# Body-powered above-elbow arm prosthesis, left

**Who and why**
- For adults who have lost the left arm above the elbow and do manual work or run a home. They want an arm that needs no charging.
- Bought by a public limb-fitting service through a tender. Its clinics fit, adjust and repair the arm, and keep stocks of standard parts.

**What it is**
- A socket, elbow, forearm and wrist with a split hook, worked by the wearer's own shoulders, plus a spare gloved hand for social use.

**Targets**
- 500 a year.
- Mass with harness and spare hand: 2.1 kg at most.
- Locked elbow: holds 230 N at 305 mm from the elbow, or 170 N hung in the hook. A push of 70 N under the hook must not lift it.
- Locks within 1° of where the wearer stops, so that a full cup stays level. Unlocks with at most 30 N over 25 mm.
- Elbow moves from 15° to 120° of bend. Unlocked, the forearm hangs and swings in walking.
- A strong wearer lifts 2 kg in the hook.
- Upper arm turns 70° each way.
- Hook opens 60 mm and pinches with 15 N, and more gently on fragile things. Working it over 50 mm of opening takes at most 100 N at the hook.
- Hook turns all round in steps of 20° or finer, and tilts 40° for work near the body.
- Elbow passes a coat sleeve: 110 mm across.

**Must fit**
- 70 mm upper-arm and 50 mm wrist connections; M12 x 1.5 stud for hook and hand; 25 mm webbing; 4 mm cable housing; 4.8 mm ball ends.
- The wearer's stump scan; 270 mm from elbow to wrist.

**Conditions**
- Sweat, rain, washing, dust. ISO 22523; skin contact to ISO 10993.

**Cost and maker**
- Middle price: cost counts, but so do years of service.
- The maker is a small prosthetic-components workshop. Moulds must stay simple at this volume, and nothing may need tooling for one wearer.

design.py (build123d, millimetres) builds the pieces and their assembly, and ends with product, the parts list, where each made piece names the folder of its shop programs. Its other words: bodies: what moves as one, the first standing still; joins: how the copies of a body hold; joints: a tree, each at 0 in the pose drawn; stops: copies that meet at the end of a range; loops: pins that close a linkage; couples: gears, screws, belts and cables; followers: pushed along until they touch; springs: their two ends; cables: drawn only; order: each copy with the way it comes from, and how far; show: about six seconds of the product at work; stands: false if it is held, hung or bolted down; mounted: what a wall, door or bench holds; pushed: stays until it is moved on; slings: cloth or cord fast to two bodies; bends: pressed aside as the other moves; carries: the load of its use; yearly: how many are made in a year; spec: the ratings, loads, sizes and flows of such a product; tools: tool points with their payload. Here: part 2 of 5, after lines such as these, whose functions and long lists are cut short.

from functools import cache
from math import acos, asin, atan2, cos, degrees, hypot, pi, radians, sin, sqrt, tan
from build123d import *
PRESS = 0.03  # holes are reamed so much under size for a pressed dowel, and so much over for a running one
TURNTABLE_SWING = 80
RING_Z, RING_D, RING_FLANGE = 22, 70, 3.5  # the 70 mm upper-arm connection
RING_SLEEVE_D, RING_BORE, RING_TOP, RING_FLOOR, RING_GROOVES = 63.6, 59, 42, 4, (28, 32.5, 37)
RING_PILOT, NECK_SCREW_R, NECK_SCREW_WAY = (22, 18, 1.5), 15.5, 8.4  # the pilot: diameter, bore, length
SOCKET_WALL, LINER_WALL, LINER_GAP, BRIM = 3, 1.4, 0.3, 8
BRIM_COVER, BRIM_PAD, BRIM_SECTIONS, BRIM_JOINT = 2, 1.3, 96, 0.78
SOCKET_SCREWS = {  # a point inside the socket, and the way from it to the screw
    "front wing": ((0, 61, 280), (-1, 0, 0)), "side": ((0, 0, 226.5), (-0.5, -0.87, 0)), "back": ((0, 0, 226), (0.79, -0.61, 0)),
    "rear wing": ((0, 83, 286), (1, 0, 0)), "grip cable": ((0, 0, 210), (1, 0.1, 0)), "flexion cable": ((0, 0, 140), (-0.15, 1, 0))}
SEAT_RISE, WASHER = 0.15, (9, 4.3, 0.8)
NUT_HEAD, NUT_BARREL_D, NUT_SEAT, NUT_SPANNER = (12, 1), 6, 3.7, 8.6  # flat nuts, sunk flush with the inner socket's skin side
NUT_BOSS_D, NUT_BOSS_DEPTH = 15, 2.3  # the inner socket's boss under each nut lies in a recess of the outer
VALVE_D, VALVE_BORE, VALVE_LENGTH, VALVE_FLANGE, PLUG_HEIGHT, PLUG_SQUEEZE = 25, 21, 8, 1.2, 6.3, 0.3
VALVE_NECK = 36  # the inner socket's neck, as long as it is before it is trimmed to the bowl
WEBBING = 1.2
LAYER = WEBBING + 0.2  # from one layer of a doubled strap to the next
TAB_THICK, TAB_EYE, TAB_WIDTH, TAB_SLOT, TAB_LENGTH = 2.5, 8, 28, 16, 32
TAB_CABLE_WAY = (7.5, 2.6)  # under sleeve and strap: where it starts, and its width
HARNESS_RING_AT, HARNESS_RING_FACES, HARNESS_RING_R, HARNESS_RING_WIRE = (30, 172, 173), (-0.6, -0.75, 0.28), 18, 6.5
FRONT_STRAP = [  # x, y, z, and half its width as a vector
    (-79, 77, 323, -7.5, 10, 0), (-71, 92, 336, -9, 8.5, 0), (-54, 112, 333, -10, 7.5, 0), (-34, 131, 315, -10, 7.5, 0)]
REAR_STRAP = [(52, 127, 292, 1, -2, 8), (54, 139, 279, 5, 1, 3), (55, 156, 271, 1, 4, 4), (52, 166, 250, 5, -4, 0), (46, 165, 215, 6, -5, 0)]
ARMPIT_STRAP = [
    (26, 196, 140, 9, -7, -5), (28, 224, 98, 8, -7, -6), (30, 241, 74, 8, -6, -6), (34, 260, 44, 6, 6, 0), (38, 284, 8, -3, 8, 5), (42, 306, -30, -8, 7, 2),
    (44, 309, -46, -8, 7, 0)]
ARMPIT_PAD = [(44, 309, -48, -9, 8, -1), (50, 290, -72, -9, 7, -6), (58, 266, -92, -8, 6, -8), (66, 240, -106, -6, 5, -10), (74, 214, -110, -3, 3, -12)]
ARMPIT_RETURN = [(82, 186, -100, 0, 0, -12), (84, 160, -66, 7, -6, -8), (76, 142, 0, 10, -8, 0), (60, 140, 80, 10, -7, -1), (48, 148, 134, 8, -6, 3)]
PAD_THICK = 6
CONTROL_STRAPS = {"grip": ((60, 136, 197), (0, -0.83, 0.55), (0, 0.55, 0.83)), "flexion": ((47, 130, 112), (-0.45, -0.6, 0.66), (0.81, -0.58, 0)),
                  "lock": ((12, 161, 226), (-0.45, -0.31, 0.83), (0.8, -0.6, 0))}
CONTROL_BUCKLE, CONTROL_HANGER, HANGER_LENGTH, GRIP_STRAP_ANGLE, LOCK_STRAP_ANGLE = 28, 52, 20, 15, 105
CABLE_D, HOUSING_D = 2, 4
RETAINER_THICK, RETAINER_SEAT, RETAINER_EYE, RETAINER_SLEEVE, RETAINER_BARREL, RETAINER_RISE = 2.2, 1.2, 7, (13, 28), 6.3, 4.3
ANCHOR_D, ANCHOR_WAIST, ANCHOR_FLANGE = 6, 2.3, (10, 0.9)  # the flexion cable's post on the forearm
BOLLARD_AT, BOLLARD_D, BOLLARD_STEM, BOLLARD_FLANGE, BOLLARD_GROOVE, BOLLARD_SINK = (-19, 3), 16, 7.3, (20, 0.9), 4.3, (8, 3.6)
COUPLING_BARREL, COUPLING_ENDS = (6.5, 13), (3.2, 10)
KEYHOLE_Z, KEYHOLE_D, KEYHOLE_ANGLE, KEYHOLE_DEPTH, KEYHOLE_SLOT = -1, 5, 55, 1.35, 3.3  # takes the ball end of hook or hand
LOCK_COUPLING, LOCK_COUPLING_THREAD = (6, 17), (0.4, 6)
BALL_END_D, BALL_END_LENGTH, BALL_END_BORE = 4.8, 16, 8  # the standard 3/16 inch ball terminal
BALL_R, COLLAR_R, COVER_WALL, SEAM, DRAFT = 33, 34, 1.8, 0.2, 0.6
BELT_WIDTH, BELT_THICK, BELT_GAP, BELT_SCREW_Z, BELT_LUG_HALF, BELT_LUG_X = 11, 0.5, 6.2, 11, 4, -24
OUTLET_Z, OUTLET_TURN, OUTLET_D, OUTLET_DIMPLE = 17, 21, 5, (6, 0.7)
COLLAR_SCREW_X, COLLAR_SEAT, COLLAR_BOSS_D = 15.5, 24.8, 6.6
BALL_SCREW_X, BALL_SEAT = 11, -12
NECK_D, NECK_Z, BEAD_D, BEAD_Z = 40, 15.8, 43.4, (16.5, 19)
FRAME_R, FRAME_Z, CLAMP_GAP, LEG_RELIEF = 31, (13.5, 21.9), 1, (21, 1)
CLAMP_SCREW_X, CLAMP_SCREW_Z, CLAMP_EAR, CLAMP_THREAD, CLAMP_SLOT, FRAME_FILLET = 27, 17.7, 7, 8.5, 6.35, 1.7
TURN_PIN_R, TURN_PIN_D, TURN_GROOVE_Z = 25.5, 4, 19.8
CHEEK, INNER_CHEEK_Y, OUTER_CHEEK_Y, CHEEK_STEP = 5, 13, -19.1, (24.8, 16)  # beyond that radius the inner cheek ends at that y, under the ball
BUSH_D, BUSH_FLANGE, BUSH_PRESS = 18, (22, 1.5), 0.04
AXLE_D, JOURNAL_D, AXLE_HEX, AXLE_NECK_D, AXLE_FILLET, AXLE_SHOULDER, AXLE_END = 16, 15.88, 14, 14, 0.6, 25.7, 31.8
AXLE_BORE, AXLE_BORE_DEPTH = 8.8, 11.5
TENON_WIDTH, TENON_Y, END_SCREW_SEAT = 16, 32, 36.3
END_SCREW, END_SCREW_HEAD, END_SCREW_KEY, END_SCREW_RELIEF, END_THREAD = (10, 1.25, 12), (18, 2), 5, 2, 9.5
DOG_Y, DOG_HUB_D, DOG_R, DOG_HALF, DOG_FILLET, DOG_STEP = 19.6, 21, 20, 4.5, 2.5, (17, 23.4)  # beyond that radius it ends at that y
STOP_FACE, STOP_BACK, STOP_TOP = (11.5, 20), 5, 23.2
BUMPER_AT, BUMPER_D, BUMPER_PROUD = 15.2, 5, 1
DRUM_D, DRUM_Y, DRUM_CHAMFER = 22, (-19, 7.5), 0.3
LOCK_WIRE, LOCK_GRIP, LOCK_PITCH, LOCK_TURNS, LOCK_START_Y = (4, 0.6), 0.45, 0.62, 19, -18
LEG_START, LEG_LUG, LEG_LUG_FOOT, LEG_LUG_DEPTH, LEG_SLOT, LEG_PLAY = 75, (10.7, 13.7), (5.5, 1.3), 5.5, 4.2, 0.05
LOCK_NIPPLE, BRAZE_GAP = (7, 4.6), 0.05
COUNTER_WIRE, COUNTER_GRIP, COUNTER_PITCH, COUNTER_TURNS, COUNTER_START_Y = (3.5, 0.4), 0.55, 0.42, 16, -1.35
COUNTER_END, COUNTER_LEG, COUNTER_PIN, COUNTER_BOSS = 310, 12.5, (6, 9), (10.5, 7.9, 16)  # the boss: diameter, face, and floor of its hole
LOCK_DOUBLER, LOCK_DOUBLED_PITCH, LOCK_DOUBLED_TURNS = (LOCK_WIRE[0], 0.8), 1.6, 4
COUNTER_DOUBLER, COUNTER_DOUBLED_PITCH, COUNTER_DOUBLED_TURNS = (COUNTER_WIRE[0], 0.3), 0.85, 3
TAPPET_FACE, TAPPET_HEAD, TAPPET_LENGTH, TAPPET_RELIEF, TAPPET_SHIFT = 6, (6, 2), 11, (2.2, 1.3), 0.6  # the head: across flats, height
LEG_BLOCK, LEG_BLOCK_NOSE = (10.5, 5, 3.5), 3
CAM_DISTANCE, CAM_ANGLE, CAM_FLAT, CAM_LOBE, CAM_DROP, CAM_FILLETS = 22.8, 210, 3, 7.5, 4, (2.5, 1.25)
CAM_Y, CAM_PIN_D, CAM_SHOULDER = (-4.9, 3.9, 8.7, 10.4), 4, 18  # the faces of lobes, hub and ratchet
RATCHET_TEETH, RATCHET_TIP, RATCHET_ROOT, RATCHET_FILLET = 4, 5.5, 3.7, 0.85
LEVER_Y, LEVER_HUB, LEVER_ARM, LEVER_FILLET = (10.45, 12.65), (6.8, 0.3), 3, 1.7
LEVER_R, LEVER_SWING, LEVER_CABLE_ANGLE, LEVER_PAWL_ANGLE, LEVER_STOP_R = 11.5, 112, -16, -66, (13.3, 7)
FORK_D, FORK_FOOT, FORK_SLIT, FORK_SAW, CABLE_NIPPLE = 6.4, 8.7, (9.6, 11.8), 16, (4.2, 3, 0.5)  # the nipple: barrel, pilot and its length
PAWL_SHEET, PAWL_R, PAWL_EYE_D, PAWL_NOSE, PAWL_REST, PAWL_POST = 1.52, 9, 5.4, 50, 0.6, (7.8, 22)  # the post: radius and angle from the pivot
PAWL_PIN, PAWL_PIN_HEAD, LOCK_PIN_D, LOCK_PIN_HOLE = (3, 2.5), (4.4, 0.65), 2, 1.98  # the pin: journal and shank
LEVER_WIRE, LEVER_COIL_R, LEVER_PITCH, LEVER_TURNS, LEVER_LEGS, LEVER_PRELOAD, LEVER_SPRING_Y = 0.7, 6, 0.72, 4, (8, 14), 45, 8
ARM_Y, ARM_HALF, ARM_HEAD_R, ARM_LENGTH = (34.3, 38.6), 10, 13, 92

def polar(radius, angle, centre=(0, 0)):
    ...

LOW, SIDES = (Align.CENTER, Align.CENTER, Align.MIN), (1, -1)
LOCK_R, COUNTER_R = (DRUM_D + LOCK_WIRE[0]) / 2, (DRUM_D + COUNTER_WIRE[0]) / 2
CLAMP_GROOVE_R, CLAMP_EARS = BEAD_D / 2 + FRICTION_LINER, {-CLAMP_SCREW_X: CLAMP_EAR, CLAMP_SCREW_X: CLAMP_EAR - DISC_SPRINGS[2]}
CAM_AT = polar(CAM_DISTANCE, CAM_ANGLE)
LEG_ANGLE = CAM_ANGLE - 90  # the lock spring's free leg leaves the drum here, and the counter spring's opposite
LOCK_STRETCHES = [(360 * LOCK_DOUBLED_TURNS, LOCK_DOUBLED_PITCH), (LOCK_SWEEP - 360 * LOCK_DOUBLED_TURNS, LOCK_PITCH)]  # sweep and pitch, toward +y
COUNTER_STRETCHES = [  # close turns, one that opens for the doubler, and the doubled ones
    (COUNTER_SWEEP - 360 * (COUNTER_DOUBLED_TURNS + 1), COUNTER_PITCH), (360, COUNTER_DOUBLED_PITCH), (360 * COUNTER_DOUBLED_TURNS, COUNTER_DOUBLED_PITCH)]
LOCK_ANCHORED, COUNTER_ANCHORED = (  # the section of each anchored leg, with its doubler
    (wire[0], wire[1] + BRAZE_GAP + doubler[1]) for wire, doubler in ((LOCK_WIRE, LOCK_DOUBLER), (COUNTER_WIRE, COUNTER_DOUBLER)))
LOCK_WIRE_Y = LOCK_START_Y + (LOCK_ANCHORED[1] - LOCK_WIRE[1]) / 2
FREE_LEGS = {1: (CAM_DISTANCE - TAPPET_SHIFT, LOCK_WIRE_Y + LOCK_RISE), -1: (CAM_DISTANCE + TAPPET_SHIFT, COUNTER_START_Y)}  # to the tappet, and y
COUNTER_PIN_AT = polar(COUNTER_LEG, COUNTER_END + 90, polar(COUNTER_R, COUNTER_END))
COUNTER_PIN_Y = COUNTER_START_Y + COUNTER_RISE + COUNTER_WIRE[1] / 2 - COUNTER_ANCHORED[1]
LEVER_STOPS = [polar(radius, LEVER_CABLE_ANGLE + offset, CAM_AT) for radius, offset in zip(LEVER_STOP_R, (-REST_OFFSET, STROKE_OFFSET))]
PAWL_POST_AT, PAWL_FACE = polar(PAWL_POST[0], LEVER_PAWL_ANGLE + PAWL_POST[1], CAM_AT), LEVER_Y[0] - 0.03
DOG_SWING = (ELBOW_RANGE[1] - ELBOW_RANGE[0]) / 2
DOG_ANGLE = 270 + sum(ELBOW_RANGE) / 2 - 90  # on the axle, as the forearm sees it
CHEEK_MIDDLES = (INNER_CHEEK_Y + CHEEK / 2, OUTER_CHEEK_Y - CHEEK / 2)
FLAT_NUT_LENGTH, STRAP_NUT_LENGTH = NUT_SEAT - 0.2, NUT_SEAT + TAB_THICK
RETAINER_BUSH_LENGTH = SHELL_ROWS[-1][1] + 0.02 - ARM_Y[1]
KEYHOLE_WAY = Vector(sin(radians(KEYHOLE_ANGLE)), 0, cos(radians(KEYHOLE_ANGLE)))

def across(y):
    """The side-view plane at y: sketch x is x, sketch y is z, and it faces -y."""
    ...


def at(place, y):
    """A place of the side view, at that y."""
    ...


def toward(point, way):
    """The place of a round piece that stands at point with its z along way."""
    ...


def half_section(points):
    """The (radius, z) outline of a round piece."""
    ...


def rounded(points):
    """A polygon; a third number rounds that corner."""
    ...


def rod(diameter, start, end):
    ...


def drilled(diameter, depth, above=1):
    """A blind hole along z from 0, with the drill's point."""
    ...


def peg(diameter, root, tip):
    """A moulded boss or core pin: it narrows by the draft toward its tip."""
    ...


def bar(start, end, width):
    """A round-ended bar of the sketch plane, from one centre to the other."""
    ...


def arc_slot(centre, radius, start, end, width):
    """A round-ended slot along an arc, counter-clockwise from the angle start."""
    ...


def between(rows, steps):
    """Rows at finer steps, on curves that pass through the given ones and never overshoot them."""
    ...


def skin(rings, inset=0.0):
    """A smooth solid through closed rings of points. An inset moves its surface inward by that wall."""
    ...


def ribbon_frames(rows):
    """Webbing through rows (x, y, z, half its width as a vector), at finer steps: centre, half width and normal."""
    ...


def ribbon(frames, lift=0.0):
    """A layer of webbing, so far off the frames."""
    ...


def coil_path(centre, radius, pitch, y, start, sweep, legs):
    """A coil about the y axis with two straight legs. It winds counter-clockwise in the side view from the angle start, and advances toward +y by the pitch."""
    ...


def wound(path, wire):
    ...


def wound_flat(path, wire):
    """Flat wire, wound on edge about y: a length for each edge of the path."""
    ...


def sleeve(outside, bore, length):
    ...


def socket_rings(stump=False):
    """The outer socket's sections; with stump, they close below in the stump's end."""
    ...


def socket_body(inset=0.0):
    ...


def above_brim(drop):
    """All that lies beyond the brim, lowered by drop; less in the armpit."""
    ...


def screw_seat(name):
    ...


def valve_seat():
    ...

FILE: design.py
def make_inner_socket():
    """A neck leads from the bowl out to the valve tube, so that nothing hard stands in the stump's room. It only meets the tube, and lifts out past it."""
    lining, rings = SOCKET_WALL + LINER_GAP, socket_rings(True)
    with BuildPart() as liner:
        add(skin(rings, lining))
        with Locations(valve_seat().offset(-VALVE_NECK)):
            Cylinder(VALVE_D / 2, VALVE_NECK - VALVE_LENGTH - LINER_GAP, align=LOW)
        add(skin(rings[2:], lining + LINER_WALL), mode=Mode.SUBTRACT)
        add(above_brim(BRIM_COVER), mode=Mode.SUBTRACT)
        for name in SOCKET_SCREWS:
            with Locations(screw_seat(name).offset(0.1 - lining - LINER_WALL)):
                Cylinder(NUT_BOSS_D / 2, lining + LINER_WALL - 0.1 - NUT_BOSS_DEPTH, align=LOW)
                Cylinder(NUT_BARREL_D / 2 + 0.1, 12, mode=Mode.SUBTRACT)
            with Locations(screw_seat(name).offset(-NUT_SEAT - 2)):
                Cylinder(NUT_HEAD[0] / 2 + 0.2, 4, mode=Mode.SUBTRACT)
        with Locations(valve_seat()):
            Cylinder(VALVE_D / 2 + LINER_GAP, 2 * (VALVE_LENGTH + LINER_GAP), mode=Mode.SUBTRACT)
            Cylinder(VALVE_BORE / 2, 2 * VALVE_NECK, mode=Mode.SUBTRACT)
    return liner.part


def socket_wall(inset):
    return socket_body(inset).faces().sort_by(SortBy.AREA)[-1]


def make_brim():
    """A length of round-backed U section, bonded over the inner socket's edge; its ends meet at the back."""
    lining = SOCKET_WALL + LINER_GAP
    edge, *corners = ((socket_wall(inset) - above_brim(drop)).edges().sort_by(SortBy.LENGTH)[-1]
                      for inset, drop in ((lining, BRIM_COVER), (lining + LINER_WALL, BRIM_COVER), (SOCKET_WALL, BRIM), (0, BRIM)))
    outside, inside = lining - 0.3, -LINER_WALL - BRIM_PAD
    middle, radius, sections = (outside + inside) / 2, (outside - inside) / 2, []
    for k in range(BRIM_SECTIONS + 1):
        share = (BRIM_JOINT + 0.9997 * k / BRIM_SECTIONS) % 1
        place, outward = edge @ share, socket_wall(lining).normal_at(edge @ share)
        plane = Plane(place, x_dir=outward, z_dir=edge % share)
        lip, root, foot = (plane.to_local_coords(corner.closest_points(place)[0]).Y + 0.1 for corner in corners)
        crest = lip / 2 + BRIM_COVER - radius
        back = [(outside - 0.4, foot), *(polar(radius, angle, (middle, crest)) for angle in range(0, 181, 30)), (-LINER_WALL - 0.2, root - 1)]
        slot = [back[-1], (-LINER_WALL - 0.03, root - 1), (-LINER_WALL - 0.03, lip), (0.03, 0.1), (0.03, root), back[0]]
        sections.append(plane.location * Wire([Edge.make_spline([Vector(p) for p in back], parameters=list(range(len(back)))),
                                               *(Edge.make_line(a, b) for a, b in zip(slot, slot[1:]))]))
    with BuildPart() as brim:
        add(Solid.make_loft(sections))
    return brim.part


def flat_nut_of(length):
    (head, thick), barrel = NUT_HEAD, NUT_BARREL_D
    with BuildPart() as nut:
        revolve(half_section([(2, -thick), (head / 2 - 0.4, -thick), (head / 2, 0.4 - thick), (head / 2, 0), (barrel / 2, 0), (barrel / 2, length - 0.3),
                              (barrel / 2 - 0.3, length), (2, length)]))
        with GridLocations(NUT_SPANNER, 1, 2, 1):
            Cylinder(0.75, 2 * thick, mode=Mode.SUBTRACT)  # for a pin spanner
    return nut.part


def make_flat_nut():
    return flat_nut_of(FLAT_NUT_LENGTH)


def make_strap_nut():
    """Its barrel goes on through the strap's tab, which bears on it and not on the screw's thread"""
    return flat_nut_of(STRAP_NUT_LENGTH)


def make_valve_tube():
    outside, bore = VALVE_D / 2, VALVE_BORE / 2
    with BuildPart() as tube:
        revolve(half_section([(bore + 0.6, 0), (outside - 0.5, 0), (outside, -0.5), (outside, 0.5 - VALVE_LENGTH), (outside - 0.5, -VALVE_LENGTH),
                              (bore - 2, -VALVE_LENGTH),
                              (bore - 2, VALVE_FLANGE - VALVE_LENGTH), (bore, VALVE_FLANGE - VALVE_LENGTH), (bore, -0.6)]))
    return tube.part


def make_valve_plug():
    """A rubber cup, open outward, with a knob to pull it by. It shuts the port through which a sock draws the stump in; the harness carries the arm, not suction."""
    radius = VALVE_BORE / 2 + PLUG_SQUEEZE
    with BuildPart() as plug:
        revolve(half_section([(0, 0), (radius - 0.8, 0), (radius, 0.8), (radius, PLUG_HEIGHT), (radius - 1.5, PLUG_HEIGHT), (radius - 1.7, 1.5, 1), (1.8, 1.5, 1),
                              (1.8, PLUG_HEIGHT - 2.2), (2.6, PLUG_HEIGHT - 1.4, 0.6), (2.6, PLUG_HEIGHT, 0.8), (0, PLUG_HEIGHT)]))
    return plug.part


def neck_screw_places():
    return [polar(NECK_SCREW_R, angle) for angle in range(45, 360, 90)]


def make_lamination_ring():
    """The rim of its flange is knurled."""
    floor, foot, sleeve_r = RING_Z + RING_FLOOR, RING_Z + RING_FLANGE, RING_SLEEVE_D / 2
    pilot, bore, end = RING_PILOT[0] / 2 - 0.04, RING_PILOT[1] / 2, RING_Z - RING_PILOT[2]
    with BuildPart() as ring:
        revolve(half_section([(bore, end), (pilot - 0.4, end), (pilot, end + 0.4), (pilot, RING_Z), (RING_D / 2 - 0.4, RING_Z), (RING_D / 2, RING_Z + 0.4),
                              (RING_D / 2, foot), (sleeve_r, foot), (sleeve_r, RING_TOP - 0.5), (sleeve_r - 0.5, RING_TOP),
                              (RING_BORE / 2 + 0.5, RING_TOP), (RING_BORE / 2, RING_TOP - 0.5), (RING_BORE / 2, floor), (bore, floor)]))
        for z in RING_GROOVES:  # grooves that key the bond
            revolve(half_section([(sleeve_r - 0.8, z), (sleeve_r + 1, z), (sleeve_r + 1, z + 2), (sleeve_r - 0.8, z + 2)]), mode=Mode.SUBTRACT)
        with Locations((0, TURN_PIN_R, RING_Z)):
            Cylinder((TURN_PIN_D - PRESS) / 2, 2 * RING_FLOOR, mode=Mode.SUBTRACT)
        with Locations(*neck_screw_places()):
            Hole(2.15)
    return ring.part


def make_turntable_neck():
    """It stays in the elbow's clamp, which grips its bead"""
    neck, bore, (low, high) = NECK_D / 2 - 0.2, RING_PILOT[0] / 2, BEAD_Z
    with BuildPart() as piece:
        revolve(half_section([(bore, NECK_Z), (neck - 0.3, NECK_Z), (neck, NECK_Z + 0.3), (neck, low), (BEAD_D / 2, low), (BEAD_D / 2, high), (neck, high),
                              (neck, RING_Z), (bore + 0.5, RING_Z), (bore, RING_Z - 0.5)]))
        with Locations(*neck_screw_places()):
            Hole(2)
    return piece.part


def ring_dish():
    radius, height = RING_BORE / 2 + 0.03, RING_TOP - RING_Z - RING_FLOOR + 0.1
    with BuildPart() as dish:
        revolve(half_section([(0, 0), (13, 0, 7.5), (radius - 0.3, height - 4), (radius, height - 2.5), (radius, height), (radius - 1.5, height),
                              (radius - 1.7, height - 3.3), (12.4, 1.5, 6), (0, 1.5)]))
    return dish.part


def neck_screw_ways():
    return [peg(NECK_SCREW_WAY, (*place, 10), (*place, 0)) for place in neck_screw_places()]


def make_ring_cap():
    """The dish that closes the ring and leaves room for a long stump. The socket's lip keeps it in"""
    with BuildPart() as cap:
        add(ring_dish())
        add(neck_screw_ways(), mode=Mode.SUBTRACT)
    return cap.part


# ---------------------------------------------------------------- Harness and cable fittings


def make_strap_tab():
    with BuildPart() as tab:
        with BuildSketch():
            add(rounded([(0, -TAB_EYE), (TAB_EYE - 2, -TAB_EYE, 4), (TAB_SLOT - 4, -TAB_WIDTH / 2, 3), (TAB_LENGTH, -TAB_WIDTH / 2, 3),
                         (TAB_LENGTH, TAB_WIDTH / 2, 3), (TAB_SLOT - 4, TAB_WIDTH / 2, 3), (TAB_EYE - 2, TAB_EYE, 4), (0, TAB_EYE)]))
            Circle(TAB_EYE)
            Circle(NUT_BARREL_D / 2 + 0.1, mode=Mode.SUBTRACT)
            add(bar((TAB_CABLE_WAY[0], 0), (TAB_LENGTH, 0), TAB_CABLE_WAY[1]), mode=Mode.SUBTRACT)
        extrude(amount=TAB_THICK)
    return tab.part


def make_strap_sleeve():
    """A length of flat silicone tube that covers the front strap's seam."""
    with BuildPart() as cover:
        with BuildSketch(Plane.YZ.offset(TAB_SLOT - 3)):
            with Locations((0, (TAB_THICK + WEBBING + 0.3) / 2 + 0.1)):
                RectangleRounded(TAB_WIDTH + 1.8, TAB_THICK + WEBBING + 1.9, 1.3)
                RectangleRounded(TAB_WIDTH + 0.2, TAB_THICK + WEBBING + 0.3, 0.5, mode=Mode.SUBTRACT)
        extrude(amount=20)
    return cover.part


def harness_ring_plane():
    faces = Vector(HARNESS_RING_FACES).normalized()
    return Plane(HARNESS_RING_AT, x_dir=Vector(0, 0, 1).cross(faces), z_dir=faces)


def make_harness_ring():
    with BuildPart() as ring:
        Torus(HARNESS_RING_R, HARNESS_RING_WIRE / 2)
    return ring.part


def ring_rows(angle):
    """A strap's end row, where it meets the harness ring at that angle."""
    plane = harness_ring_plane()
    centre = plane.from_local_coords(polar(HARNESS_RING_R + HARNESS_RING_WIRE / 2 + 0.7, angle))
    return (*centre, *(plane.from_local_coords(polar(5, angle + 90)) - plane.origin))


def ring_loop(angle):
    """The sewn loop of a strap round the harness ring."""
    with BuildPart(mode=Mode.PRIVATE) as loop:
        with BuildSketch(Plane.XZ):
            with Locations((HARNESS_RING_R, 0)):
                Circle(HARNESS_RING_WIRE / 2 + 0.1 + WEBBING)
                Circle(HARNESS_RING_WIRE / 2 + 0.1, mode=Mode.SUBTRACT)
        revolve(revolution_arc=34)
    return harness_ring_plane().location * Rot(0, 0, angle - 17) * loop.part


def tab_rows(name, steps, half):
    """A strap's first rows, where it is sewn onto its tab."""
    plane = screw_seat(name)
    return [(*plane.from_local_coords((x, 0, SEAT_RISE + TAB_THICK + WEBBING / 2)), *(plane.y_dir * half)) for x in steps]


def strap(rows, loops):
    with BuildPart() as band:
        add(ribbon(ribbon_frames(rows)))
        for angle in loops:
            add(ring_loop(angle))
    return band.part


def front_rows():
    """From its tab over the shoulder, and over the lock strap's hanger and buckle to its seam."""
    plane, seam = control_plane("lock"), WEBBING - LAYER / 2
    last = [(*plane.from_local_coords((x, 0, z)), *(plane.y_dir * 12.5))
            for x, z in ((CONTROL_HANGER + HANGER_LENGTH, 4.5), (CONTROL_BUCKLE - 8, 4.5), (8, seam), (0, seam))]
    return [*tab_rows("front wing", (TAB_SLOT - 2, TAB_LENGTH - 8, TAB_LENGTH + 3), 12.5), *FRONT_STRAP, *last]


def make_front_strap():
    return strap(front_rows(), [])


def make_rear_strap():
    return strap([*tab_rows("rear wing", (TAB_SLOT - 2, TAB_LENGTH - 8, TAB_LENGTH + 3), 10), *REAR_STRAP, ring_rows(55)], [55])


def armpit_rows():
    return [ring_rows(245), *ARMPIT_STRAP[:-1], *((*row[:3], *(0.85 * v for v in row[3:])) for row in ARMPIT_PAD), *ARMPIT_RETURN, ring_rows(335)]


def make_armpit_strap():
    """The loop round the sound shoulder; its middle lies inside the pad. One end runs through the ring and back through the buckle, and hangs free."""
    (centre, half, normal), *tail = ribbon_frames(armpit_rows())[:3 * len(ARMPIT_STRAP) - 2]
    with BuildPart() as band:
        add(strap(armpit_rows(), [245, 335]))
        add(ribbon([(centre + normal * LAYER / 2, half * 0.8, normal), *tail], -LAYER))
    return band.part


def control_plane(name):
    """Between the two layers of a control strap: x runs toward its cable, y across it."""
    start, way, width = CONTROL_STRAPS[name]
    return Plane(start, x_dir=way, z_dir=Vector(way).cross(Vector(width)))


def control_strap(name, first_rows, loops):
    """It runs through its buckle, round the bar of the cable's hanger and back through the buckle"""
    plane = control_plane(name)
    rows = [(*plane.from_local_coords((x, 0, -LAYER / 2)), *(plane.y_dir * 12.5)) for x in (0, CONTROL_BUCKLE, CONTROL_HANGER - 2)]
    with BuildPart() as band:
        add(strap([*first_rows, *rows], loops))
        with BuildSketch(Plane(plane.origin, x_dir=plane.x_dir, z_dir=-plane.y_dir)):
            with Locations((CONTROL_HANGER, 0)):
                Circle(1.6 + WEBBING)
                Circle(1.6, mode=Mode.SUBTRACT)
            with Locations((CONTROL_HANGER - 2, LAYER / 2)):
                Rectangle(CONTROL_HANGER - 14, WEBBING, align=(Align.MAX, Align.CENTER))
        extrude(amount=12.4, both=True)
    return band.part


def make_grip_strap():
    return control_strap("grip", [ring_rows(GRIP_STRAP_ANGLE)], [GRIP_STRAP_ANGLE])


def make_lock_strap():
    return control_strap("lock", [ring_rows(LOCK_STRAP_ANGLE)], [LOCK_STRAP_ANGLE])


def make_flexion_strap():
    lap = ribbon_frames(armpit_rows())[-8:-6]
    return control_strap("flexion", [(*(centre - normal * WEBBING), *half) for centre, half, normal in lap], [])


def make_cable_hanger():
    """A slotted plate for the webbing, with a barrel that is crimped onto the cable"""
    with BuildPart() as hanger:
        with BuildSketch():
            add(rounded([(-1.2, -15, 1), (6, -15, 3), (12, -1.5), (12, 1.5), (6, 15, 3), (-1.2, 15, 1)]))
            with Locations((2.4, 0)):
                Rectangle(2.4, 26, mode=Mode.SUBTRACT)
        extrude(amount=0.75, both=True)
        add(rod(4.5, (9, 0, 0), (HANGER_LENGTH, 0, 0)))
        add(rod(CABLE_D + 0.1, (HANGER_LENGTH - 7, 0, 0), (HANGER_LENGTH, 0, 0)), mode=Mode.SUBTRACT)
    return hanger.part


def make_armpit_pad():
    """A flat foam tube round the strap."""
    rows = between(ARMPIT_PAD, 2)
    centres, halves = [Vector(row[:3]) for row in rows], [Vector(row[3:]) for row in rows]
    ways = [centres[min(k + 1, len(rows) - 1)] - centres[max(k - 1, 0)] for k in range(len(rows))]
    planes = [Plane(centre, x_dir=half, z_dir=half.cross(way).cross(half)) for centre, half, way in zip(centres, halves, ways)]
    with BuildPart() as pad:
        for thick, mode in ((PAD_THICK, Mode.ADD), (2 * WEBBING, Mode.SUBTRACT)):
            add(Solid.make_loft([(plane * bar((-0.88 * half.length, 0), (0.88 * half.length, 0), thick)).outer_wire() for plane, half in zip(planes, halves)]), mode=mode)
    return pad.part


def buckle_plane():
    centre, half, normal = ribbon_frames(armpit_rows())[6]
    return Plane(centre - normal * LAYER / 2, x_dir=half.cross(normal), z_dir=normal)


def make_buckle():
    """A three-bar slide: both layers of a strap pass under its middle bar and over the two others, and are pinched there."""
    gap = (LAYER + WEBBING) / 2 - 0.1
    with BuildPart() as buckle:
        with Locations((0, 0, gap)):
            Box(5, 26, 1.5, align=LOW)
        with Locations((0, 0, -gap - 1.5)), GridLocations(10, 1, 2, 1):
            Box(2.5, 26, 1.5, align=LOW)
        for y in (14.2, -13):
            with BuildSketch(across(y)):
                RectangleRounded(14, 2 * gap + 3, 1.5)
            extrude(amount=1.2)
    return buckle.part


def retainer_casting():
    start, end = RETAINER_SLEEVE
    half = RETAINER_BARREL / 2
    with BuildPart() as retainer:
        with BuildSketch() as eye:
            Circle(RETAINER_EYE)
            Rectangle(start, RETAINER_BARREL, align=(Align.MIN, Align.CENTER))
            fillet(eye.vertices().filter_by(lambda v: 0 < v.X < RETAINER_EYE), 5)
        extrude(amount=RETAINER_THICK)
        with BuildSketch(Plane.YZ.offset(start)):
            Rectangle(RETAINER_BARREL, RETAINER_RISE, align=(Align.CENTER, Align.MIN))
            with Locations((0, RETAINER_RISE)):
                Circle(half)
        extrude(amount=end - start)
        with Locations((0, 0, RETAINER_SEAT)):
            Cylinder(4, RETAINER_THICK, align=LOW, mode=Mode.SUBTRACT)
    return retainer.part


def make_retainer():
    """An eye with a barrel. Two are crimped onto the grip cable's housing, the third onto the flexion cable's."""
    start, end = RETAINER_SLEEVE
    with BuildPart() as retainer:
        add(retainer_casting())
        Cylinder(2.25, 2 * RETAINER_THICK, mode=Mode.SUBTRACT)
        add(rod(HOUSING_D + 0.1, (start, 0, RETAINER_RISE), (end, 0, RETAINER_RISE)), mode=Mode.SUBTRACT)
    return retainer.part


def make_retainer_bush():
    """Passes the forearm's wall, so that the screw clamps the retainer onto the hinge arm"""
    return sleeve(ANCHOR_D, 4.2, RETAINER_BUSH_LENGTH)


def make_cable_anchor():
    """The flexion cable's loop lies round its waist, under the flange"""
    (flange, thick), under = ANCHOR_FLANGE, RETAINER_BUSH_LENGTH + ANCHOR_WAIST
    with BuildPart() as anchor:
        revolve(half_section([(2.1, 0), (ANCHOR_D / 2, 0), (ANCHOR_D / 2, under), (flange / 2, under), (flange / 2, under + thick - 0.3),
                              (flange / 2 - 0.3, under + thick), (2.1, under + thick)]))
    return anchor.part


def bollard_length():
    return RETAINER_BUSH_LENGTH + 2 * BOLLARD_FLANGE[1] + BOLLARD_GROOVE


def make_cable_bollard():
    """Its stem passes the forearm's wall, and is screwed onto the hinge arm"""
    (flange, thick), (sink, depth), stem, top = BOLLARD_FLANGE, BOLLARD_SINK, RETAINER_BUSH_LENGTH, bollard_length()
    with BuildPart() as bollard:
        revolve(half_section([(2.1, 0), (BOLLARD_STEM / 2, 0), (BOLLARD_STEM / 2, stem), (flange / 2, stem), (flange / 2, stem + thick), (BOLLARD_D / 2, stem + thick),
                              (BOLLARD_D / 2, top - thick), (flange / 2, top - thick), (flange / 2, top, 0.5), (sink / 2, top), (sink / 2, top - depth),
                              (2.1, top - depth)]))
    return bollard.part


def coupling_blank():
    (barrel, middle), (end, length) = COUPLING_BARREL, COUPLING_ENDS
    front, back, bore = -middle / 2, middle / 2, CABLE_D / 2 + 0.05
    with BuildPart() as blank:
        revolve(half_section([(0, back), (bore, back), (bore, back + length), (end / 2 - 0.2, back + length), (end / 2, back + length - 0.2), (end / 2, back),
                              (barrel / 2 - 0.8, back), (barrel / 2, back - 0.8), (barrel / 2, front + 0.8), (barrel / 2 - 0.8, front),
                              (KEYHOLE_SLOT / 2, front), (KEYHOLE_SLOT / 2, KEYHOLE_Z), (0, KEYHOLE_Z)]))
    return blank.part


def make_grip_coupling():
    """Crimped onto the harness cable. A ball end drops into its slanted keyhole, and the pull draws it to the bottom."""
    with BuildPart() as coupling:
        add(coupling_blank())
        with Locations(toward((0, 0, KEYHOLE_Z), -KEYHOLE_WAY)):
            add(drilled(KEYHOLE_D, KEYHOLE_DEPTH, 10), mode=Mode.SUBTRACT)
        with Locations((0, 0, KEYHOLE_Z)):
            Box(5, KEYHOLE_SLOT, 10, align=(Align.MIN, Align.CENTER, Align.MAX), mode=Mode.SUBTRACT)
    return coupling.part


def make_lock_coupling():
    """Tapped at both ends: it screws onto the polyamide cables of harness and elbow."""
    (barrel, length), (pitch, depth) = LOCK_COUPLING, LOCK_COUPLING_THREAD
    with BuildPart() as coupling:
        Cylinder(barrel / 2, length)
        chamfer(coupling.edges().filter_by(GeomType.CIRCLE), 0.8)
        Cylinder((CABLE_D - pitch) / 2, length, mode=Mode.SUBTRACT)
        with Locations((0, 0, (length - depth) / 2), (0, 0, (depth - length) / 2)):
            Cylinder(CABLE_D / 2, depth, mode=Mode.SUBTRACT)
    return coupling.part

def make_ball_end():
    radius = COUPLING_ENDS[0] / 2
    with BuildPart() as end:
        Sphere(BALL_END_D / 2)
        Cylinder(radius, BALL_END_LENGTH, align=LOW)
        with Locations((0, 0, BALL_END_LENGTH)):
            Hole(CABLE_D / 2 + 0.05, BALL_END_BORE)
    return end.part


# ---------------------------------------------------------------- Elbow frame and lock


def clamp_band(side):
    """Half of the split clamp that grips the neck's bead and its liner."""
    (low, top), groove = FRAME_Z, CLAMP_GROOVE_R
    with BuildPart(mode=Mode.PRIVATE) as band:
        revolve(half_section([(NECK_D / 2, low), (FRAME_R, low), (FRAME_R, top), (NECK_D / 2, top), (NECK_D / 2, BEAD_Z[1] + 0.05), (groove, BEAD_Z[1] + 0.05),
                              (groove, BEAD_Z[0] - 0.05), (NECK_D / 2, BEAD_Z[0] - 0.05)]))
        split(bisect_by=Plane.XZ, keep=Keep.BOTTOM if side > 0 else Keep.TOP)
    return band.part


def make_friction_liner():
    return sleeve(2 * CLAMP_GROOVE_R, BEAD_D, BEAD_Z[1] - BEAD_Z[0])


def cheek_holes(side):
    """The cuts that both halves of the frame share: the bush's seat and the threads for collar and ball."""
    middle = CHEEK_MIDDLES[side < 0]
    return [rod(BUSH_D, (0, middle - CHEEK, 0), (0, middle + CHEEK, 0)),
            rod(COLLAR_BOSS_D + 0.2, (COLLAR_SCREW_X, side * COLLAR_SEAT, CLAMP_SCREW_Z), (COLLAR_SCREW_X, side * FRAME_R, CLAMP_SCREW_Z)),
            rod(2.5, (COLLAR_SCREW_X, side * (COLLAR_SEAT - 5.5), CLAMP_SCREW_Z), (COLLAR_SCREW_X, side * FRAME_R, CLAMP_SCREW_Z)),
            rod(2.5, (BALL_SCREW_X, middle, BALL_SEAT), (BALL_SCREW_X, middle, BALL_SEAT + 5.5))]


def foot(x, way):
    """The corner in which a cheek or lug meets the clamp, with the cutter's radius."""
    return [(x, FRAME_Z[0], FRAME_FILLET), (x + 3 * way, FRAME_Z[0]), (x + 3 * way, FRAME_Z[0] + 0.5), (x - way, FRAME_Z[0] + 0.5), (x - way, FRAME_Z[0])]


def by_stop(side, along, behind):
    """A place by the lug that stops the elbow straight (1) or bent (-1): along its face, and behind it."""
    x, z = polar(DOG_HALF + behind, DOG_SWING, polar(along, DOG_SWING - 90))
    return side * x, z


def bumper_place(side):
    return by_stop(side, BUMPER_AT, BUMPER_D / 2 - BUMPER_PROUD)


def make_inner_frame():
    (low, top), outside = FRAME_Z, INNER_CHEEK_Y + CHEEK
    boss, face, floor = COUNTER_BOSS
    with BuildPart() as frame:
        add(clamp_band(1))
        with BuildSketch(across(outside)):
            add(rounded([(-24.5, low), (-24.5, -9.5, 12), (-19.5, -17.5, 14), (-7.5, -24, 3.5), (-2, BALL_SEAT, 7), (16, BALL_SEAT, 2), (23.5, -7, 5),
                         (23.5, 3, 5), *foot(22, 1)]))
        extrude(amount=CHEEK)
        with BuildSketch(across(outside)):
            Rectangle(2 * FRAME_R, FRAME_R, align=(Align.CENTER, Align.MAX))
            Circle(CHEEK_STEP[0], mode=Mode.SUBTRACT)
        extrude(amount=outside - CHEEK_STEP[1], mode=Mode.SUBTRACT)
        add(rod(boss, at(COUNTER_PIN_AT, face), at(COUNTER_PIN_AT, INNER_CHEEK_Y)))
        add(rod(COUNTER_PIN[0], at(COUNTER_PIN_AT, face), at(COUNTER_PIN_AT, floor)), mode=Mode.SUBTRACT)
        with BuildSketch(Plane.XY.offset(top)):
            add(rounded([(-24.5, 7.5, 3.3), (-24.5, 25), (-35, 25), (-35, 7.5)]))  # the lock cable's way
        extrude(amount=low - top, mode=Mode.SUBTRACT)
        with BuildSketch(Plane.XY.offset(top)):
            add(arc_slot((0, 0), TURN_PIN_R, 90.4 - TURNTABLE_SWING, 89.6 + TURNTABLE_SWING, TURN_PIN_D + 0.4))
        extrude(amount=TURN_GROOVE_Z - top, mode=Mode.SUBTRACT)
        add(cheek_holes(1), mode=Mode.SUBTRACT)
        for x in (-CLAMP_SCREW_X, CLAMP_SCREW_X):
            add(rod(3, (x, 0, CLAMP_SCREW_Z), (x, CLAMP_THREAD, CLAMP_SCREW_Z)), mode=Mode.SUBTRACT)
        with BuildSketch(across(outside)):
            with Locations(CAM_AT):
                Circle(1.5)
            with Locations(*LEVER_STOPS):
                Circle(LOCK_PIN_HOLE / 2)
        extrude(amount=CHEEK, mode=Mode.SUBTRACT)
        for side in SIDES:  # the two stop lugs, each with a keyhole for its bumper
            with BuildSketch(across(outside)):
                near, far = (by_stop(side, along, 0) for along in STOP_FACE)
                add(rounded([near, far, (far[0], STOP_BACK, 2), (near[0], STOP_BACK, 2)]))
            extrude(amount=outside - STOP_TOP)
            add(rod(BUMPER_D + 0.1, at(bumper_place(side), DOG_Y), at(bumper_place(side), STOP_TOP)), mode=Mode.SUBTRACT)
    return frame.part


def on_leg(along, aside):
    """A place beside the lock spring's anchored leg."""
    return polar(along, LEG_START - 90, polar(LOCK_R + aside, LEG_START))


def back_stop_place():
    """Where a pin stands behind the nipple of the anchored leg, seen from above."""
    return on_leg(LEG_LUG[1] + LOCK_NIPPLE[1] + LEG_PLAY, LOCK_NIPPLE[0] / 2)[0] + LOCK_PIN_D / 2 + 0.02, LOCK_START_Y + 0.8


def make_outer_frame():
    low, top = FRAME_Z
    near, far = LEG_LUG
    seat = on_leg(far, (low - on_leg(far, 0)[1]) / sin(radians(LEG_START)))[0]
    with BuildPart() as frame:
        add(clamp_band(-1))
        with BuildSketch(across(OUTER_CHEEK_Y)):
            add(rounded([*foot(-15, -1)[::-1], (-13, BALL_SEAT, 11), (14.5, BALL_SEAT, 2), (14.5, -2, 3), on_leg(far, -LEG_LUG_DEPTH), *foot(seat, 1)]))
        extrude(amount=CHEEK)
        with BuildSketch(across(OUTER_CHEEK_Y)):  # the slotted lug that the spring's nipple bears on
            add(rounded([(on_leg(near, 0)[0], low), on_leg(near, -LEG_SLOT / 2), on_leg(far - 0.3, -LEG_LUG_DEPTH), on_leg(far, -LEG_LUG_DEPTH),
                         *foot(seat, 1)]))
            add(bar(on_leg(near - 2, 0), on_leg(far + 1, 0), LEG_SLOT), mode=Mode.SUBTRACT)
        extrude(amount=-CHEEK)
        with BuildSketch(across(OUTER_CHEEK_Y)):  # a foot under the first coil braces its lower prong
            add(rounded([on_leg(LEG_LUG_FOOT[0], -LEG_SLOT / 2), on_leg(near - 0.5, -LEG_LUG_DEPTH), on_leg(far, -LEG_LUG_DEPTH), on_leg(far, -LEG_SLOT / 2)]))
        extrude(amount=-LEG_LUG_FOOT[1])
        Cylinder(FRAME_R, 100, mode=Mode.INTERSECT)
        with Locations((0, 0, low)):  # room for the first coil
            Cylinder(*LEG_RELIEF, align=LOW, mode=Mode.SUBTRACT)
        with BuildSketch(across(BELT_LUG_HALF)):  # the lug that the balancer's belt is clamped to
            add(rounded([(-FRAME_R, BELT_SCREW_Z - 3.2), (BELT_LUG_X, BELT_SCREW_Z - 3.2), (BELT_LUG_X, low), (-FRAME_R, low)]))
        extrude(amount=2 * BELT_LUG_HALF)
        with Locations((FRAME_R, 0, top)):  # the slit that the friction screw draws shut
            Box(FRAME_R, 2 * CLAMP_GAP, 2 * (top - low), mode=Mode.SUBTRACT)
        add(cheek_holes(-1), mode=Mode.SUBTRACT)
        for x, ear in CLAMP_EARS.items():
            add(rod(3.4, (x, 0, CLAMP_SCREW_Z), (x, -20, CLAMP_SCREW_Z)), mode=Mode.SUBTRACT)
            extrude(across(-ear) * bar((x, CLAMP_SCREW_Z), (2 * x, CLAMP_SCREW_Z), CLAMP_SLOT), FRAME_R, dir=(0, -1, 0), mode=Mode.SUBTRACT)
        add(rod(3, (-FRAME_R, 0, BELT_SCREW_Z), (BELT_LUG_X + 2, 0, BELT_SCREW_Z)), mode=Mode.SUBTRACT)
        add(rod(LOCK_PIN_HOLE, (*back_stop_place(), 0), (*back_stop_place(), top)), mode=Mode.SUBTRACT)
    return frame.part


def make_elbow_bush():
    (flange, thick), bore, seat = BUSH_FLANGE, AXLE_D / 2, (BUSH_D + BUSH_PRESS) / 2
    with BuildPart() as bush:
        revolve(half_section([(bore + 0.3, thick), (flange / 2, thick), (flange / 2, 0), (seat, 0), (seat, 0.3 - CHEEK), (BUSH_D / 2 - 0.2, -CHEEK),
                              (bore + 0.4, -CHEEK), (bore, 0.4 - CHEEK), (bore, thick - 0.3)]))
    return bush.part


def axle_blank(grinding=0.0):
    """Axle and lock drum in one, along z; grinding is the stock on drum and journals."""
    journal, drum, end, (first, last) = JOURNAL_D / 2 + grinding, DRUM_D / 2 + grinding, AXLE_D / 2 - 0.1, DRUM_Y
    with BuildPart() as blank:
        revolve(half_section([(0, -AXLE_END), (end - 0.8, -AXLE_END), (end, 0.8 - AXLE_END), (end, -AXLE_SHOULDER - 0.5), (journal, -AXLE_SHOULDER),
                              (journal, first, AXLE_FILLET), (DRUM_D / 2 - DRUM_CHAMFER, first), (drum, first + DRUM_CHAMFER + grinding), (drum, last),
                              (AXLE_NECK_D / 2, last), (AXLE_NECK_D / 2, INNER_CHEEK_Y - 0.1), (journal, INNER_CHEEK_Y - 0.1), (journal, DOG_Y), (end, DOG_Y + 0.5),
                              (end, AXLE_END - 0.8), (end - 0.8, AXLE_END), (0, AXLE_END)]))
        with Locations(*(toward((0, 0, side * AXLE_END), (0, 0, side)) for side in SIDES)):
            Hole(AXLE_BORE / 2, AXLE_BORE_DEPTH)
    return blank.part


def make_axle():
    with BuildPart() as axle:
        add(axle_blank())
        for side, shoulder in ((Plane.XY, DOG_Y), (Plane.YX.rotated((0, 0, 90)), AXLE_SHOULDER)):
            with BuildSketch(side.offset(shoulder)):
                Circle(AXLE_D)
                RegularPolygon(AXLE_HEX / 2 - 0.02, 6, major_radius=False, mode=Mode.SUBTRACT)
            extrude(amount=AXLE_END, mode=Mode.SUBTRACT)
            with Locations(side.offset(AXLE_END)):
                Hole(END_SCREW[0] / 2, END_THREAD)
    return axle.part


def make_stop_dog():
    with BuildPart() as dog:
        with BuildSketch(across(AXLE_SHOULDER)) as outline:
            Rectangle(DOG_R, 2 * DOG_HALF, rotation=DOG_ANGLE, align=(Align.MIN, Align.CENTER))
            Circle(DOG_R, mode=Mode.INTERSECT)
            Circle(DOG_HUB_D / 2)
            fillet(outline.vertices().sort_by_distance(polar(DOG_HUB_D / 2, DOG_ANGLE))[:2], DOG_FILLET)
            RegularPolygon(AXLE_HEX / 2, 6, major_radius=False, mode=Mode.SUBTRACT)
        extrude(amount=AXLE_SHOULDER - DOG_Y)
        with BuildSketch(across(AXLE_SHOULDER)):  # its tip passes under the ball
            Circle(2 * DOG_R)
            Circle(DOG_STEP[0], mode=Mode.SUBTRACT)
        extrude(amount=AXLE_SHOULDER - DOG_STEP[1], mode=Mode.SUBTRACT)
    return dog.part


def hub_turning():
    """Along z, from the face that meets the axle's shoulder."""
    return sleeve(2 * ARM_HEAD_R, AXLE_HEX, ARM_Y[0] - 0.1 - AXLE_SHOULDER)


def make_drive_hub():
    with BuildPart() as hub:
        add(hub_turning())
        with BuildSketch():
            RegularPolygon(AXLE_HEX / 2, 6, major_radius=False)
        extrude(amount=ARM_Y[0], mode=Mode.SUBTRACT)
        with Locations((0, 0, TENON_Y - AXLE_SHOULDER)):
            Box(3 * ARM_HEAD_R, TENON_WIDTH, ARM_Y[0], align=LOW, mode=Mode.SUBTRACT)
    return hub.part


def make_end_screw():
    (size, _, length), (head, thick) = END_SCREW, END_SCREW_HEAD
    with BuildPart() as screw:
        revolve(half_section([(0, thick), (head / 2 - 0.4, thick), (head / 2, thick - 0.4), (head / 2, 0), (4.2, 0), (4.2, -END_SCREW_RELIEF),
                              (size / 2, -END_SCREW_RELIEF), (size / 2, 0.8 - length), (size / 2 - 0.8, -length), (0, -length)]))
        with BuildSketch():
            RegularPolygon(END_SCREW_KEY / 2, 6, major_radius=False)
        extrude(amount=length, both=True, mode=Mode.SUBTRACT)
    return screw.part


def free_leg(side):
    """It ends in the slit of its block."""
    return FREE_LEGS[side][0] - LEG_BLOCK_NOSE - BRAZE_GAP


def wrap_path(radius, y, start, stretches, legs):
    """A coil round the drum with two straight legs; each stretch has a sweep and a pitch of its own."""
    coils = []
    for angle, pitch in stretches:
        coils.append(coil_path((0, 0), radius, pitch, y, start, angle, legs))
        y, start = y + pitch * angle / 360, start + angle
    return [coils[0][0], *(edge for coil in coils for edge in coil[1:-1]), coils[-1][-1]]


def lock_legs():
    return LEG_LUG[1] + LEG_PLAY + LOCK_NIPPLE[1], free_leg(1)


def lock_spring_path():
    return wrap_path(LOCK_R, LOCK_WIRE_Y, LEG_START, LOCK_STRETCHES, lock_legs())


def make_lock_spring():
    with BuildPart() as spring:
        add(wound_flat(lock_spring_path(), LOCK_WIRE))
    return spring.part


def lock_doubler_path():
    """From the nipple along the wire's outer flank; it has no free leg."""
    y = LOCK_START_Y - (LOCK_ANCHORED[1] - LOCK_DOUBLER[1]) / 2
    return wrap_path(LOCK_R, y, LEG_START, LOCK_STRETCHES[:1], lock_legs())[:-1]


def make_lock_doubler():
    with BuildPart() as doubler:
        add(wound_flat(lock_doubler_path(), LOCK_DOUBLER))
    return doubler.part


def make_lock_nipple():
    """Brazed onto the lock spring's anchored leg."""
    diameter, length = LOCK_NIPPLE
    with BuildPart() as nipple:
        Cylinder(diameter / 2, length, align=LOW)
        Box(*(size + 2 * BRAZE_GAP for size in LOCK_ANCHORED), length, align=LOW, mode=Mode.SUBTRACT)
    return nipple.part


def counter_legs():
    return free_leg(-1), COUNTER_LEG + 2.5


def counter_spring_path():
    """From the free leg, which lies along the cam's other side, through the coil to the anchored leg."""
    return wrap_path(COUNTER_R, COUNTER_START_Y, LEG_ANGLE + 180, COUNTER_STRETCHES, counter_legs())


def make_counter_spring():
    with BuildPart() as spring:
        add(wound_flat(counter_spring_path(), COUNTER_WIRE))
    return spring.part


def counter_doubler_path():
    """Along the wire's inner flank, so that the wire lies on the pin; it has no free leg."""
    y = COUNTER_PIN_Y + COUNTER_DOUBLER[1] / 2 - COUNTER_DOUBLED_TURNS * COUNTER_DOUBLED_PITCH
    return wrap_path(COUNTER_R, y, COUNTER_END, COUNTER_STRETCHES[-1:], counter_legs())[1:]


def make_counter_doubler():
    with BuildPart() as doubler:
        add(wound_flat(counter_doubler_path(), COUNTER_DOUBLER))
    return doubler.part


def counter_pin_turning():
    diameter, length = COUNTER_PIN
    with BuildPart() as pin:
        Cylinder((diameter - 2 * PRESS) / 2, length, align=LOW)
        chamfer(pin.edges().sort_by(Axis.Z)[-1], 0.5)
    return pin.part


def make_counter_pin():
    """The counter spring's anchored leg is brazed into the groove across its end; it is bonded into a boss of the inner frame."""
    with BuildPart() as pin:
        add(counter_pin_turning())
        Box(2 * COUNTER_PIN[0], COUNTER_ANCHORED[0] + 4 * BRAZE_GAP, COUNTER_ANCHORED[1] + BRAZE_GAP, align=LOW, mode=Mode.SUBTRACT)
    return pin.part


def leg_block(wire):
    """About its tappet's axis; the spring's leg is brazed into the slit."""
    length, width, height = LEG_BLOCK
    with BuildPart() as block:
        with BuildSketch(Plane.XZ):
            with Locations((LEG_BLOCK_NOSE - length / 2, height / 2)):
                RectangleRounded(length, height, 0.5)
        extrude(amount=width / 2, both=True)
        Hole(1.5)
        with Locations((-LEG_BLOCK_NOSE, 0, 0)):
            Box(length, wire[1] + 2 * BRAZE_GAP, height, align=(Align.MAX, Align.CENTER, Align.MIN), mode=Mode.SUBTRACT)
    return block.part


def make_lock_block():
    return leg_block(LOCK_WIRE)


def make_counter_block():
    return leg_block(COUNTER_WIRE)


def tappet_turning():
    """Along z, from the face that meets the cam."""
    (flats, head), (neck, relief), corner = TAPPET_HEAD, TAPPET_RELIEF, TAPPET_HEAD[0] / sqrt(3) + 0.05
    with BuildPart() as tappet:
        revolve(half_section([(0, 0), (flats / 2, 0), (corner, 0.3), (corner, head), (neck / 2, head), (neck / 2, head + relief), (1.5, head + relief),
                              (1.5, TAPPET_LENGTH - 0.35), (1.15, TAPPET_LENGTH), (0, TAPPET_LENGTH)]))
    return tappet.part


def make_tappet():
    with BuildPart() as tappet:
        add(tappet_turning())
        with BuildSketch():
            RegularPolygon(TAPPET_HEAD[0] / 2, 6, major_radius=False, rotation=30)
        extrude(amount=TAPPET_LENGTH, mode=Mode.INTERSECT)
    return tappet.part


def make_toggle_cam():
    """Two lobes and a ratchet of four teeth, about the cam's own axis. Each lobe rises from a flat and ends in a drop."""
    first, step = LEVER_PAWL_ANGLE + PAWL_NOSE + LEVER_SWING - 360 / RATCHET_TEETH, 360 / RATCHET_TEETH
    rise, root = CAM_FILLETS
    with BuildPart() as cam:
        with BuildSketch(across(CAM_Y[1])) as lobes:
            Circle(CAM_LOBE)
            with PolarLocations(0, 2, LEG_ANGLE):
                add(rounded([(CAM_FLAT, CAM_DROP, root), (CAM_FLAT, -CAM_LOBE), (2 * CAM_LOBE, -CAM_LOBE), (2 * CAM_LOBE, CAM_DROP)]), mode=Mode.SUBTRACT)
            fillet([lobes.vertices().sort_by_distance(polar(CAM_LOBE, LEG_ANGLE + turn - degrees(acos(CAM_FLAT / CAM_LOBE))))[0] for turn in (0, 180)], rise)
        extrude(amount=CAM_Y[1] - CAM_Y[0])
        add(rod(2 * RATCHET_TIP, (0, CAM_Y[1], 0), (0, CAM_Y[2], 0)))
        with BuildSketch(across(CAM_Y[3])) as ratchet:
            tip = RATCHET_TIP - 0.05
            with BuildLine():
                for face in (first + k * step for k in range(RATCHET_TEETH)):
                    Line(polar(RATCHET_ROOT, face), polar(tip, face))
                    ThreePointArc(polar(tip, face), polar((tip + RATCHET_ROOT) / 2, face + step / 2), polar(RATCHET_ROOT, face + step))
            make_face()
            fillet(ratchet.vertices().filter_by(lambda v: hypot(v.X, v.Y) < RATCHET_ROOT + 0.1), RATCHET_FILLET)
        extrude(amount=CAM_Y[3] - CAM_Y[2])
        add(rod(CAM_PIN_D, (0, CAM_Y[0], 0), (0, CAM_Y[3], 0)), mode=Mode.SUBTRACT)
    return cam.part


def fork_saw_place():
    """The centre of the saw that slits the lever's fork, on the side from which the cable comes."""
    return polar(FORK_SAW / 2, LEVER_CABLE_ANGLE + 90, polar(LEVER_R, LEVER_CABLE_ANGLE))


def make_lock_lever():
    """About the cam's axis. Its hub runs on the cheek."""
    (inside, outside), (hub, boss), (barrel, pilot, step) = LEVER_Y, LEVER_HUB, CABLE_NIPPLE
    eye, pivot = polar(LEVER_R, LEVER_CABLE_ANGLE), polar(PAWL_R, LEVER_PAWL_ANGLE)
    with BuildPart() as lever:
        with BuildSketch(across(outside)) as outline:
            offset(Polygon((0, 0), pivot, eye, align=None), LEVER_ARM / 2)
            for place, diameter in (((0, 0), hub), (eye, FORK_D), (pivot, PAWL_EYE_D)):
                with Locations(place):
                    Circle(diameter / 2)
            fillet([v for edge in outline.edges().filter_by(GeomType.LINE) for v in edge.vertices()], LEVER_FILLET)
        extrude(amount=outside - inside)
        add(rod(hub - 0.2, (0, outside, 0), (0, outside + boss, 0)))
        add(rod(FORK_D - 0.4, at(eye, FORK_FOOT), at(eye, inside)))
        add(rod(FORK_SAW, *(at(fork_saw_place(), y) for y in FORK_SLIT)), mode=Mode.SUBTRACT)
        add(rod(barrel, at(eye, FORK_FOOT + step), at(eye, outside)), mode=Mode.SUBTRACT)
        for place, diameter in (((0, 0), CAM_PIN_D + 0.01), (eye, pilot), (pivot, PAWL_PIN[1] - PRESS)):
            add(rod(diameter, at(place, FORK_FOOT), at(place, INNER_CHEEK_Y)), mode=Mode.SUBTRACT)
    return lever.part


def make_cable_nipple():
    """Along z, from its pilot's end. It is tapped across for the polyamide cable, and the cheek keeps it in the fork."""
    (barrel, pilot), step, length = (size / 2 - 0.04 for size in CABLE_NIPPLE[:2]), CABLE_NIPPLE[2], LEVER_Y[1] - FORK_FOOT
    with BuildPart() as nipple:
        revolve(half_section([(0, 0), (pilot - 0.2, 0), (pilot, 0.2), (pilot, step), (barrel, step), (barrel, length), (0, length)]))
        with Locations((0, 0, sum(FORK_SLIT) / 2 - FORK_FOOT)):
            Cylinder(CABLE_D / 2, 3 * barrel, rotation=(0, 90, 0), mode=Mode.SUBTRACT)
    return nipple.part


def make_pawl():
    """Drawn about the cam's axis, with its pivot on x."""
    with BuildPart() as pawl:
        with BuildSketch():
            add(rounded([polar(RATCHET_ROOT + PAWL_REST, PAWL_NOSE), (5.5, 1.7, 2), (PAWL_R - 2, -1), (PAWL_R + 1.8, 1.5), (8, 4.8, 2.2),
                         (*polar(6.2, PAWL_NOSE), 0.5)]))
            with Locations((PAWL_R, 0)):
                Circle(PAWL_EYE_D / 2)
                Circle(PAWL_PIN[0] / 2, mode=Mode.SUBTRACT)
            with Locations(polar(*PAWL_POST)):
                Circle(LOCK_PIN_HOLE / 2, mode=Mode.SUBTRACT)
        extrude(amount=PAWL_SHEET)
    return pawl.part


def make_pawl_pin():
    """Along z, from the shoulder that seats on the lever."""
    journal, shank, (head, thick) = PAWL_PIN[0] / 2 - 0.02, PAWL_PIN[1] / 2, PAWL_PIN_HEAD
    under, end = -PAWL_SHEET - 0.06, LEVER_Y[1] - LEVER_Y[0] - 0.05
    with BuildPart() as pin:
        revolve(half_section([(0, end), (shank - 0.25, end), (shank, end - 0.25), (shank, 0), (journal, 0), (journal, under), (head / 2, under),
                              (head / 2, under - thick), (0, under - thick)]))
    return pin.part


def lever_spring_path():
    """Its legs pinch the pawl's post and the lever's rest pin: it returns the lever and keeps the pawl in."""
    def heading(pin, side):
        x, z = pin[0] - CAM_AT[0], pin[1] - CAM_AT[1]
        return degrees(atan2(z, x) + side * acos((LEVER_COIL_R - (LOCK_PIN_D + LEVER_WIRE) / 2) / hypot(x, z)))
    start, end = heading(PAWL_POST_AT, 1), heading(LEVER_STOPS[0], -1)
    return coil_path(CAM_AT, LEVER_COIL_R, -LEVER_PITCH, LEVER_SPRING_Y, start, 360 * LEVER_TURNS + (end - start) % 360, LEVER_LEGS)


def make_lever_spring():
    with BuildPart() as spring:
        add(wound(lever_spring_path(), LEVER_WIRE))
    return spring.part


def make_bumper():
    with BuildPart() as bumper:
        Cylinder(BUMPER_D / 2, STOP_TOP - DOG_Y, align=LOW)
    return bumper.part


# ---------------------------------------------------------------- Elbow covers


def collar_section(inset=0.0, beyond=0.0):
    low, top = SEAM / 2 - beyond, RING_Z - SEAM + beyond
    flare = beyond * (COLLAR_R - BALL_R) / (RING_Z - 1.5 * SEAM)
    return half_section([(0, low), (BALL_R - inset - flare, low), (COLLAR_R - inset + flare, top), (0, top)])


def outlet_place(side, radius):
    return *polar(radius, 180 - side * OUTLET_TURN), OUTLET_Z


def collar_half(side):
    """As moulded, with a dimple for the lock cable's outlet; it is drilled through on the side of the body."""
    screw = (COLLAR_SCREW_X, CLAMP_SCREW_Z)
    with BuildPart() as collar:
        revolve(collar_section())
        revolve(collar_section(COVER_WALL), mode=Mode.SUBTRACT)
        add(peg(COLLAR_BOSS_D + 0.1, at(screw, side * COLLAR_R), at(screw, side * COLLAR_SEAT)))
        revolve(collar_section(), mode=Mode.INTERSECT)
        lean = COLLAR_R * tan(radians(DRAFT))  # draft on the upper and the lower edge
        extrude(Plane.YZ * rounded([(side * 0.05, SEAM / 2), (side * COLLAR_R, SEAM / 2 + lean), (side * COLLAR_R, RING_Z - SEAM - lean), (side * 0.05, RING_Z - SEAM)]),
                2 * COLLAR_R, both=True,
                mode=Mode.INTERSECT)
        with Locations((-COLLAR_R, 0, 0)):
            Box(10, 2 * BELT_GAP, 3 * RING_Z, mode=Mode.SUBTRACT)
        Cylinder(ARM_HEAD_R + 0.4, 3 * COLLAR_R, rotation=(90, 0, 0), mode=Mode.SUBTRACT)
        add(rod(2.9, at(screw, 0), at(screw, side * COLLAR_R)), mode=Mode.SUBTRACT)
        add(peg(5.1, at(screw, side * COLLAR_R), at(screw, side * (COLLAR_SEAT + COVER_WALL))), mode=Mode.SUBTRACT)
        with Locations(outlet_place(side, COLLAR_R + OUTLET_DIMPLE[0] - OUTLET_DIMPLE[1])):
            Sphere(OUTLET_DIMPLE[0], mode=Mode.SUBTRACT)
        if side < 0:  # the key's way to the friction screw
            add(rod(4, (CLAMP_SCREW_X, 0, CLAMP_SCREW_Z), (CLAMP_SCREW_X, -COLLAR_R, CLAMP_SCREW_Z)), mode=Mode.SUBTRACT)
    return collar.part


def make_inner_collar():
    with BuildPart() as collar:
        add(collar_half(1))
        add(rod(OUTLET_D, outlet_place(1, COLLAR_R - 4), outlet_place(1, COLLAR_R)), mode=Mode.SUBTRACT)
    return collar.part


def make_outer_collar():
    return collar_half(-1)


def make_elbow_ball():
    with BuildPart() as ball:
        Sphere(BALL_R)
        Sphere(BALL_R - COVER_WALL, mode=Mode.SUBTRACT)
        for y in CHEEK_MIDDLES:  # two screw wells underneath
            with Locations((BALL_SCREW_X, y, BALL_SEAT)):
                Cone(4.2, 3.8, BALL_R, align=(Align.CENTER, Align.CENTER, Align.MAX))
        Sphere(BALL_R, mode=Mode.INTERSECT)
        split(bisect_by=Plane.XY.offset(-SEAM / 2), keep=Keep.BOTTOM)
        for y in CHEEK_MIDDLES:
            with Locations((BALL_SCREW_X, y, BALL_SEAT - 1.5)):
                Cone(2.9, 2.55, BALL_R, align=(Align.CENTER, Align.CENTER, Align.MAX), mode=Mode.SUBTRACT)
                Cylinder(1.45, 4, mode=Mode.SUBTRACT)
        Cylinder(ARM_HEAD_R + 0.4, 3 * BALL_R, rotation=(90, 0, 0), mode=Mode.SUBTRACT)
    return ball.part
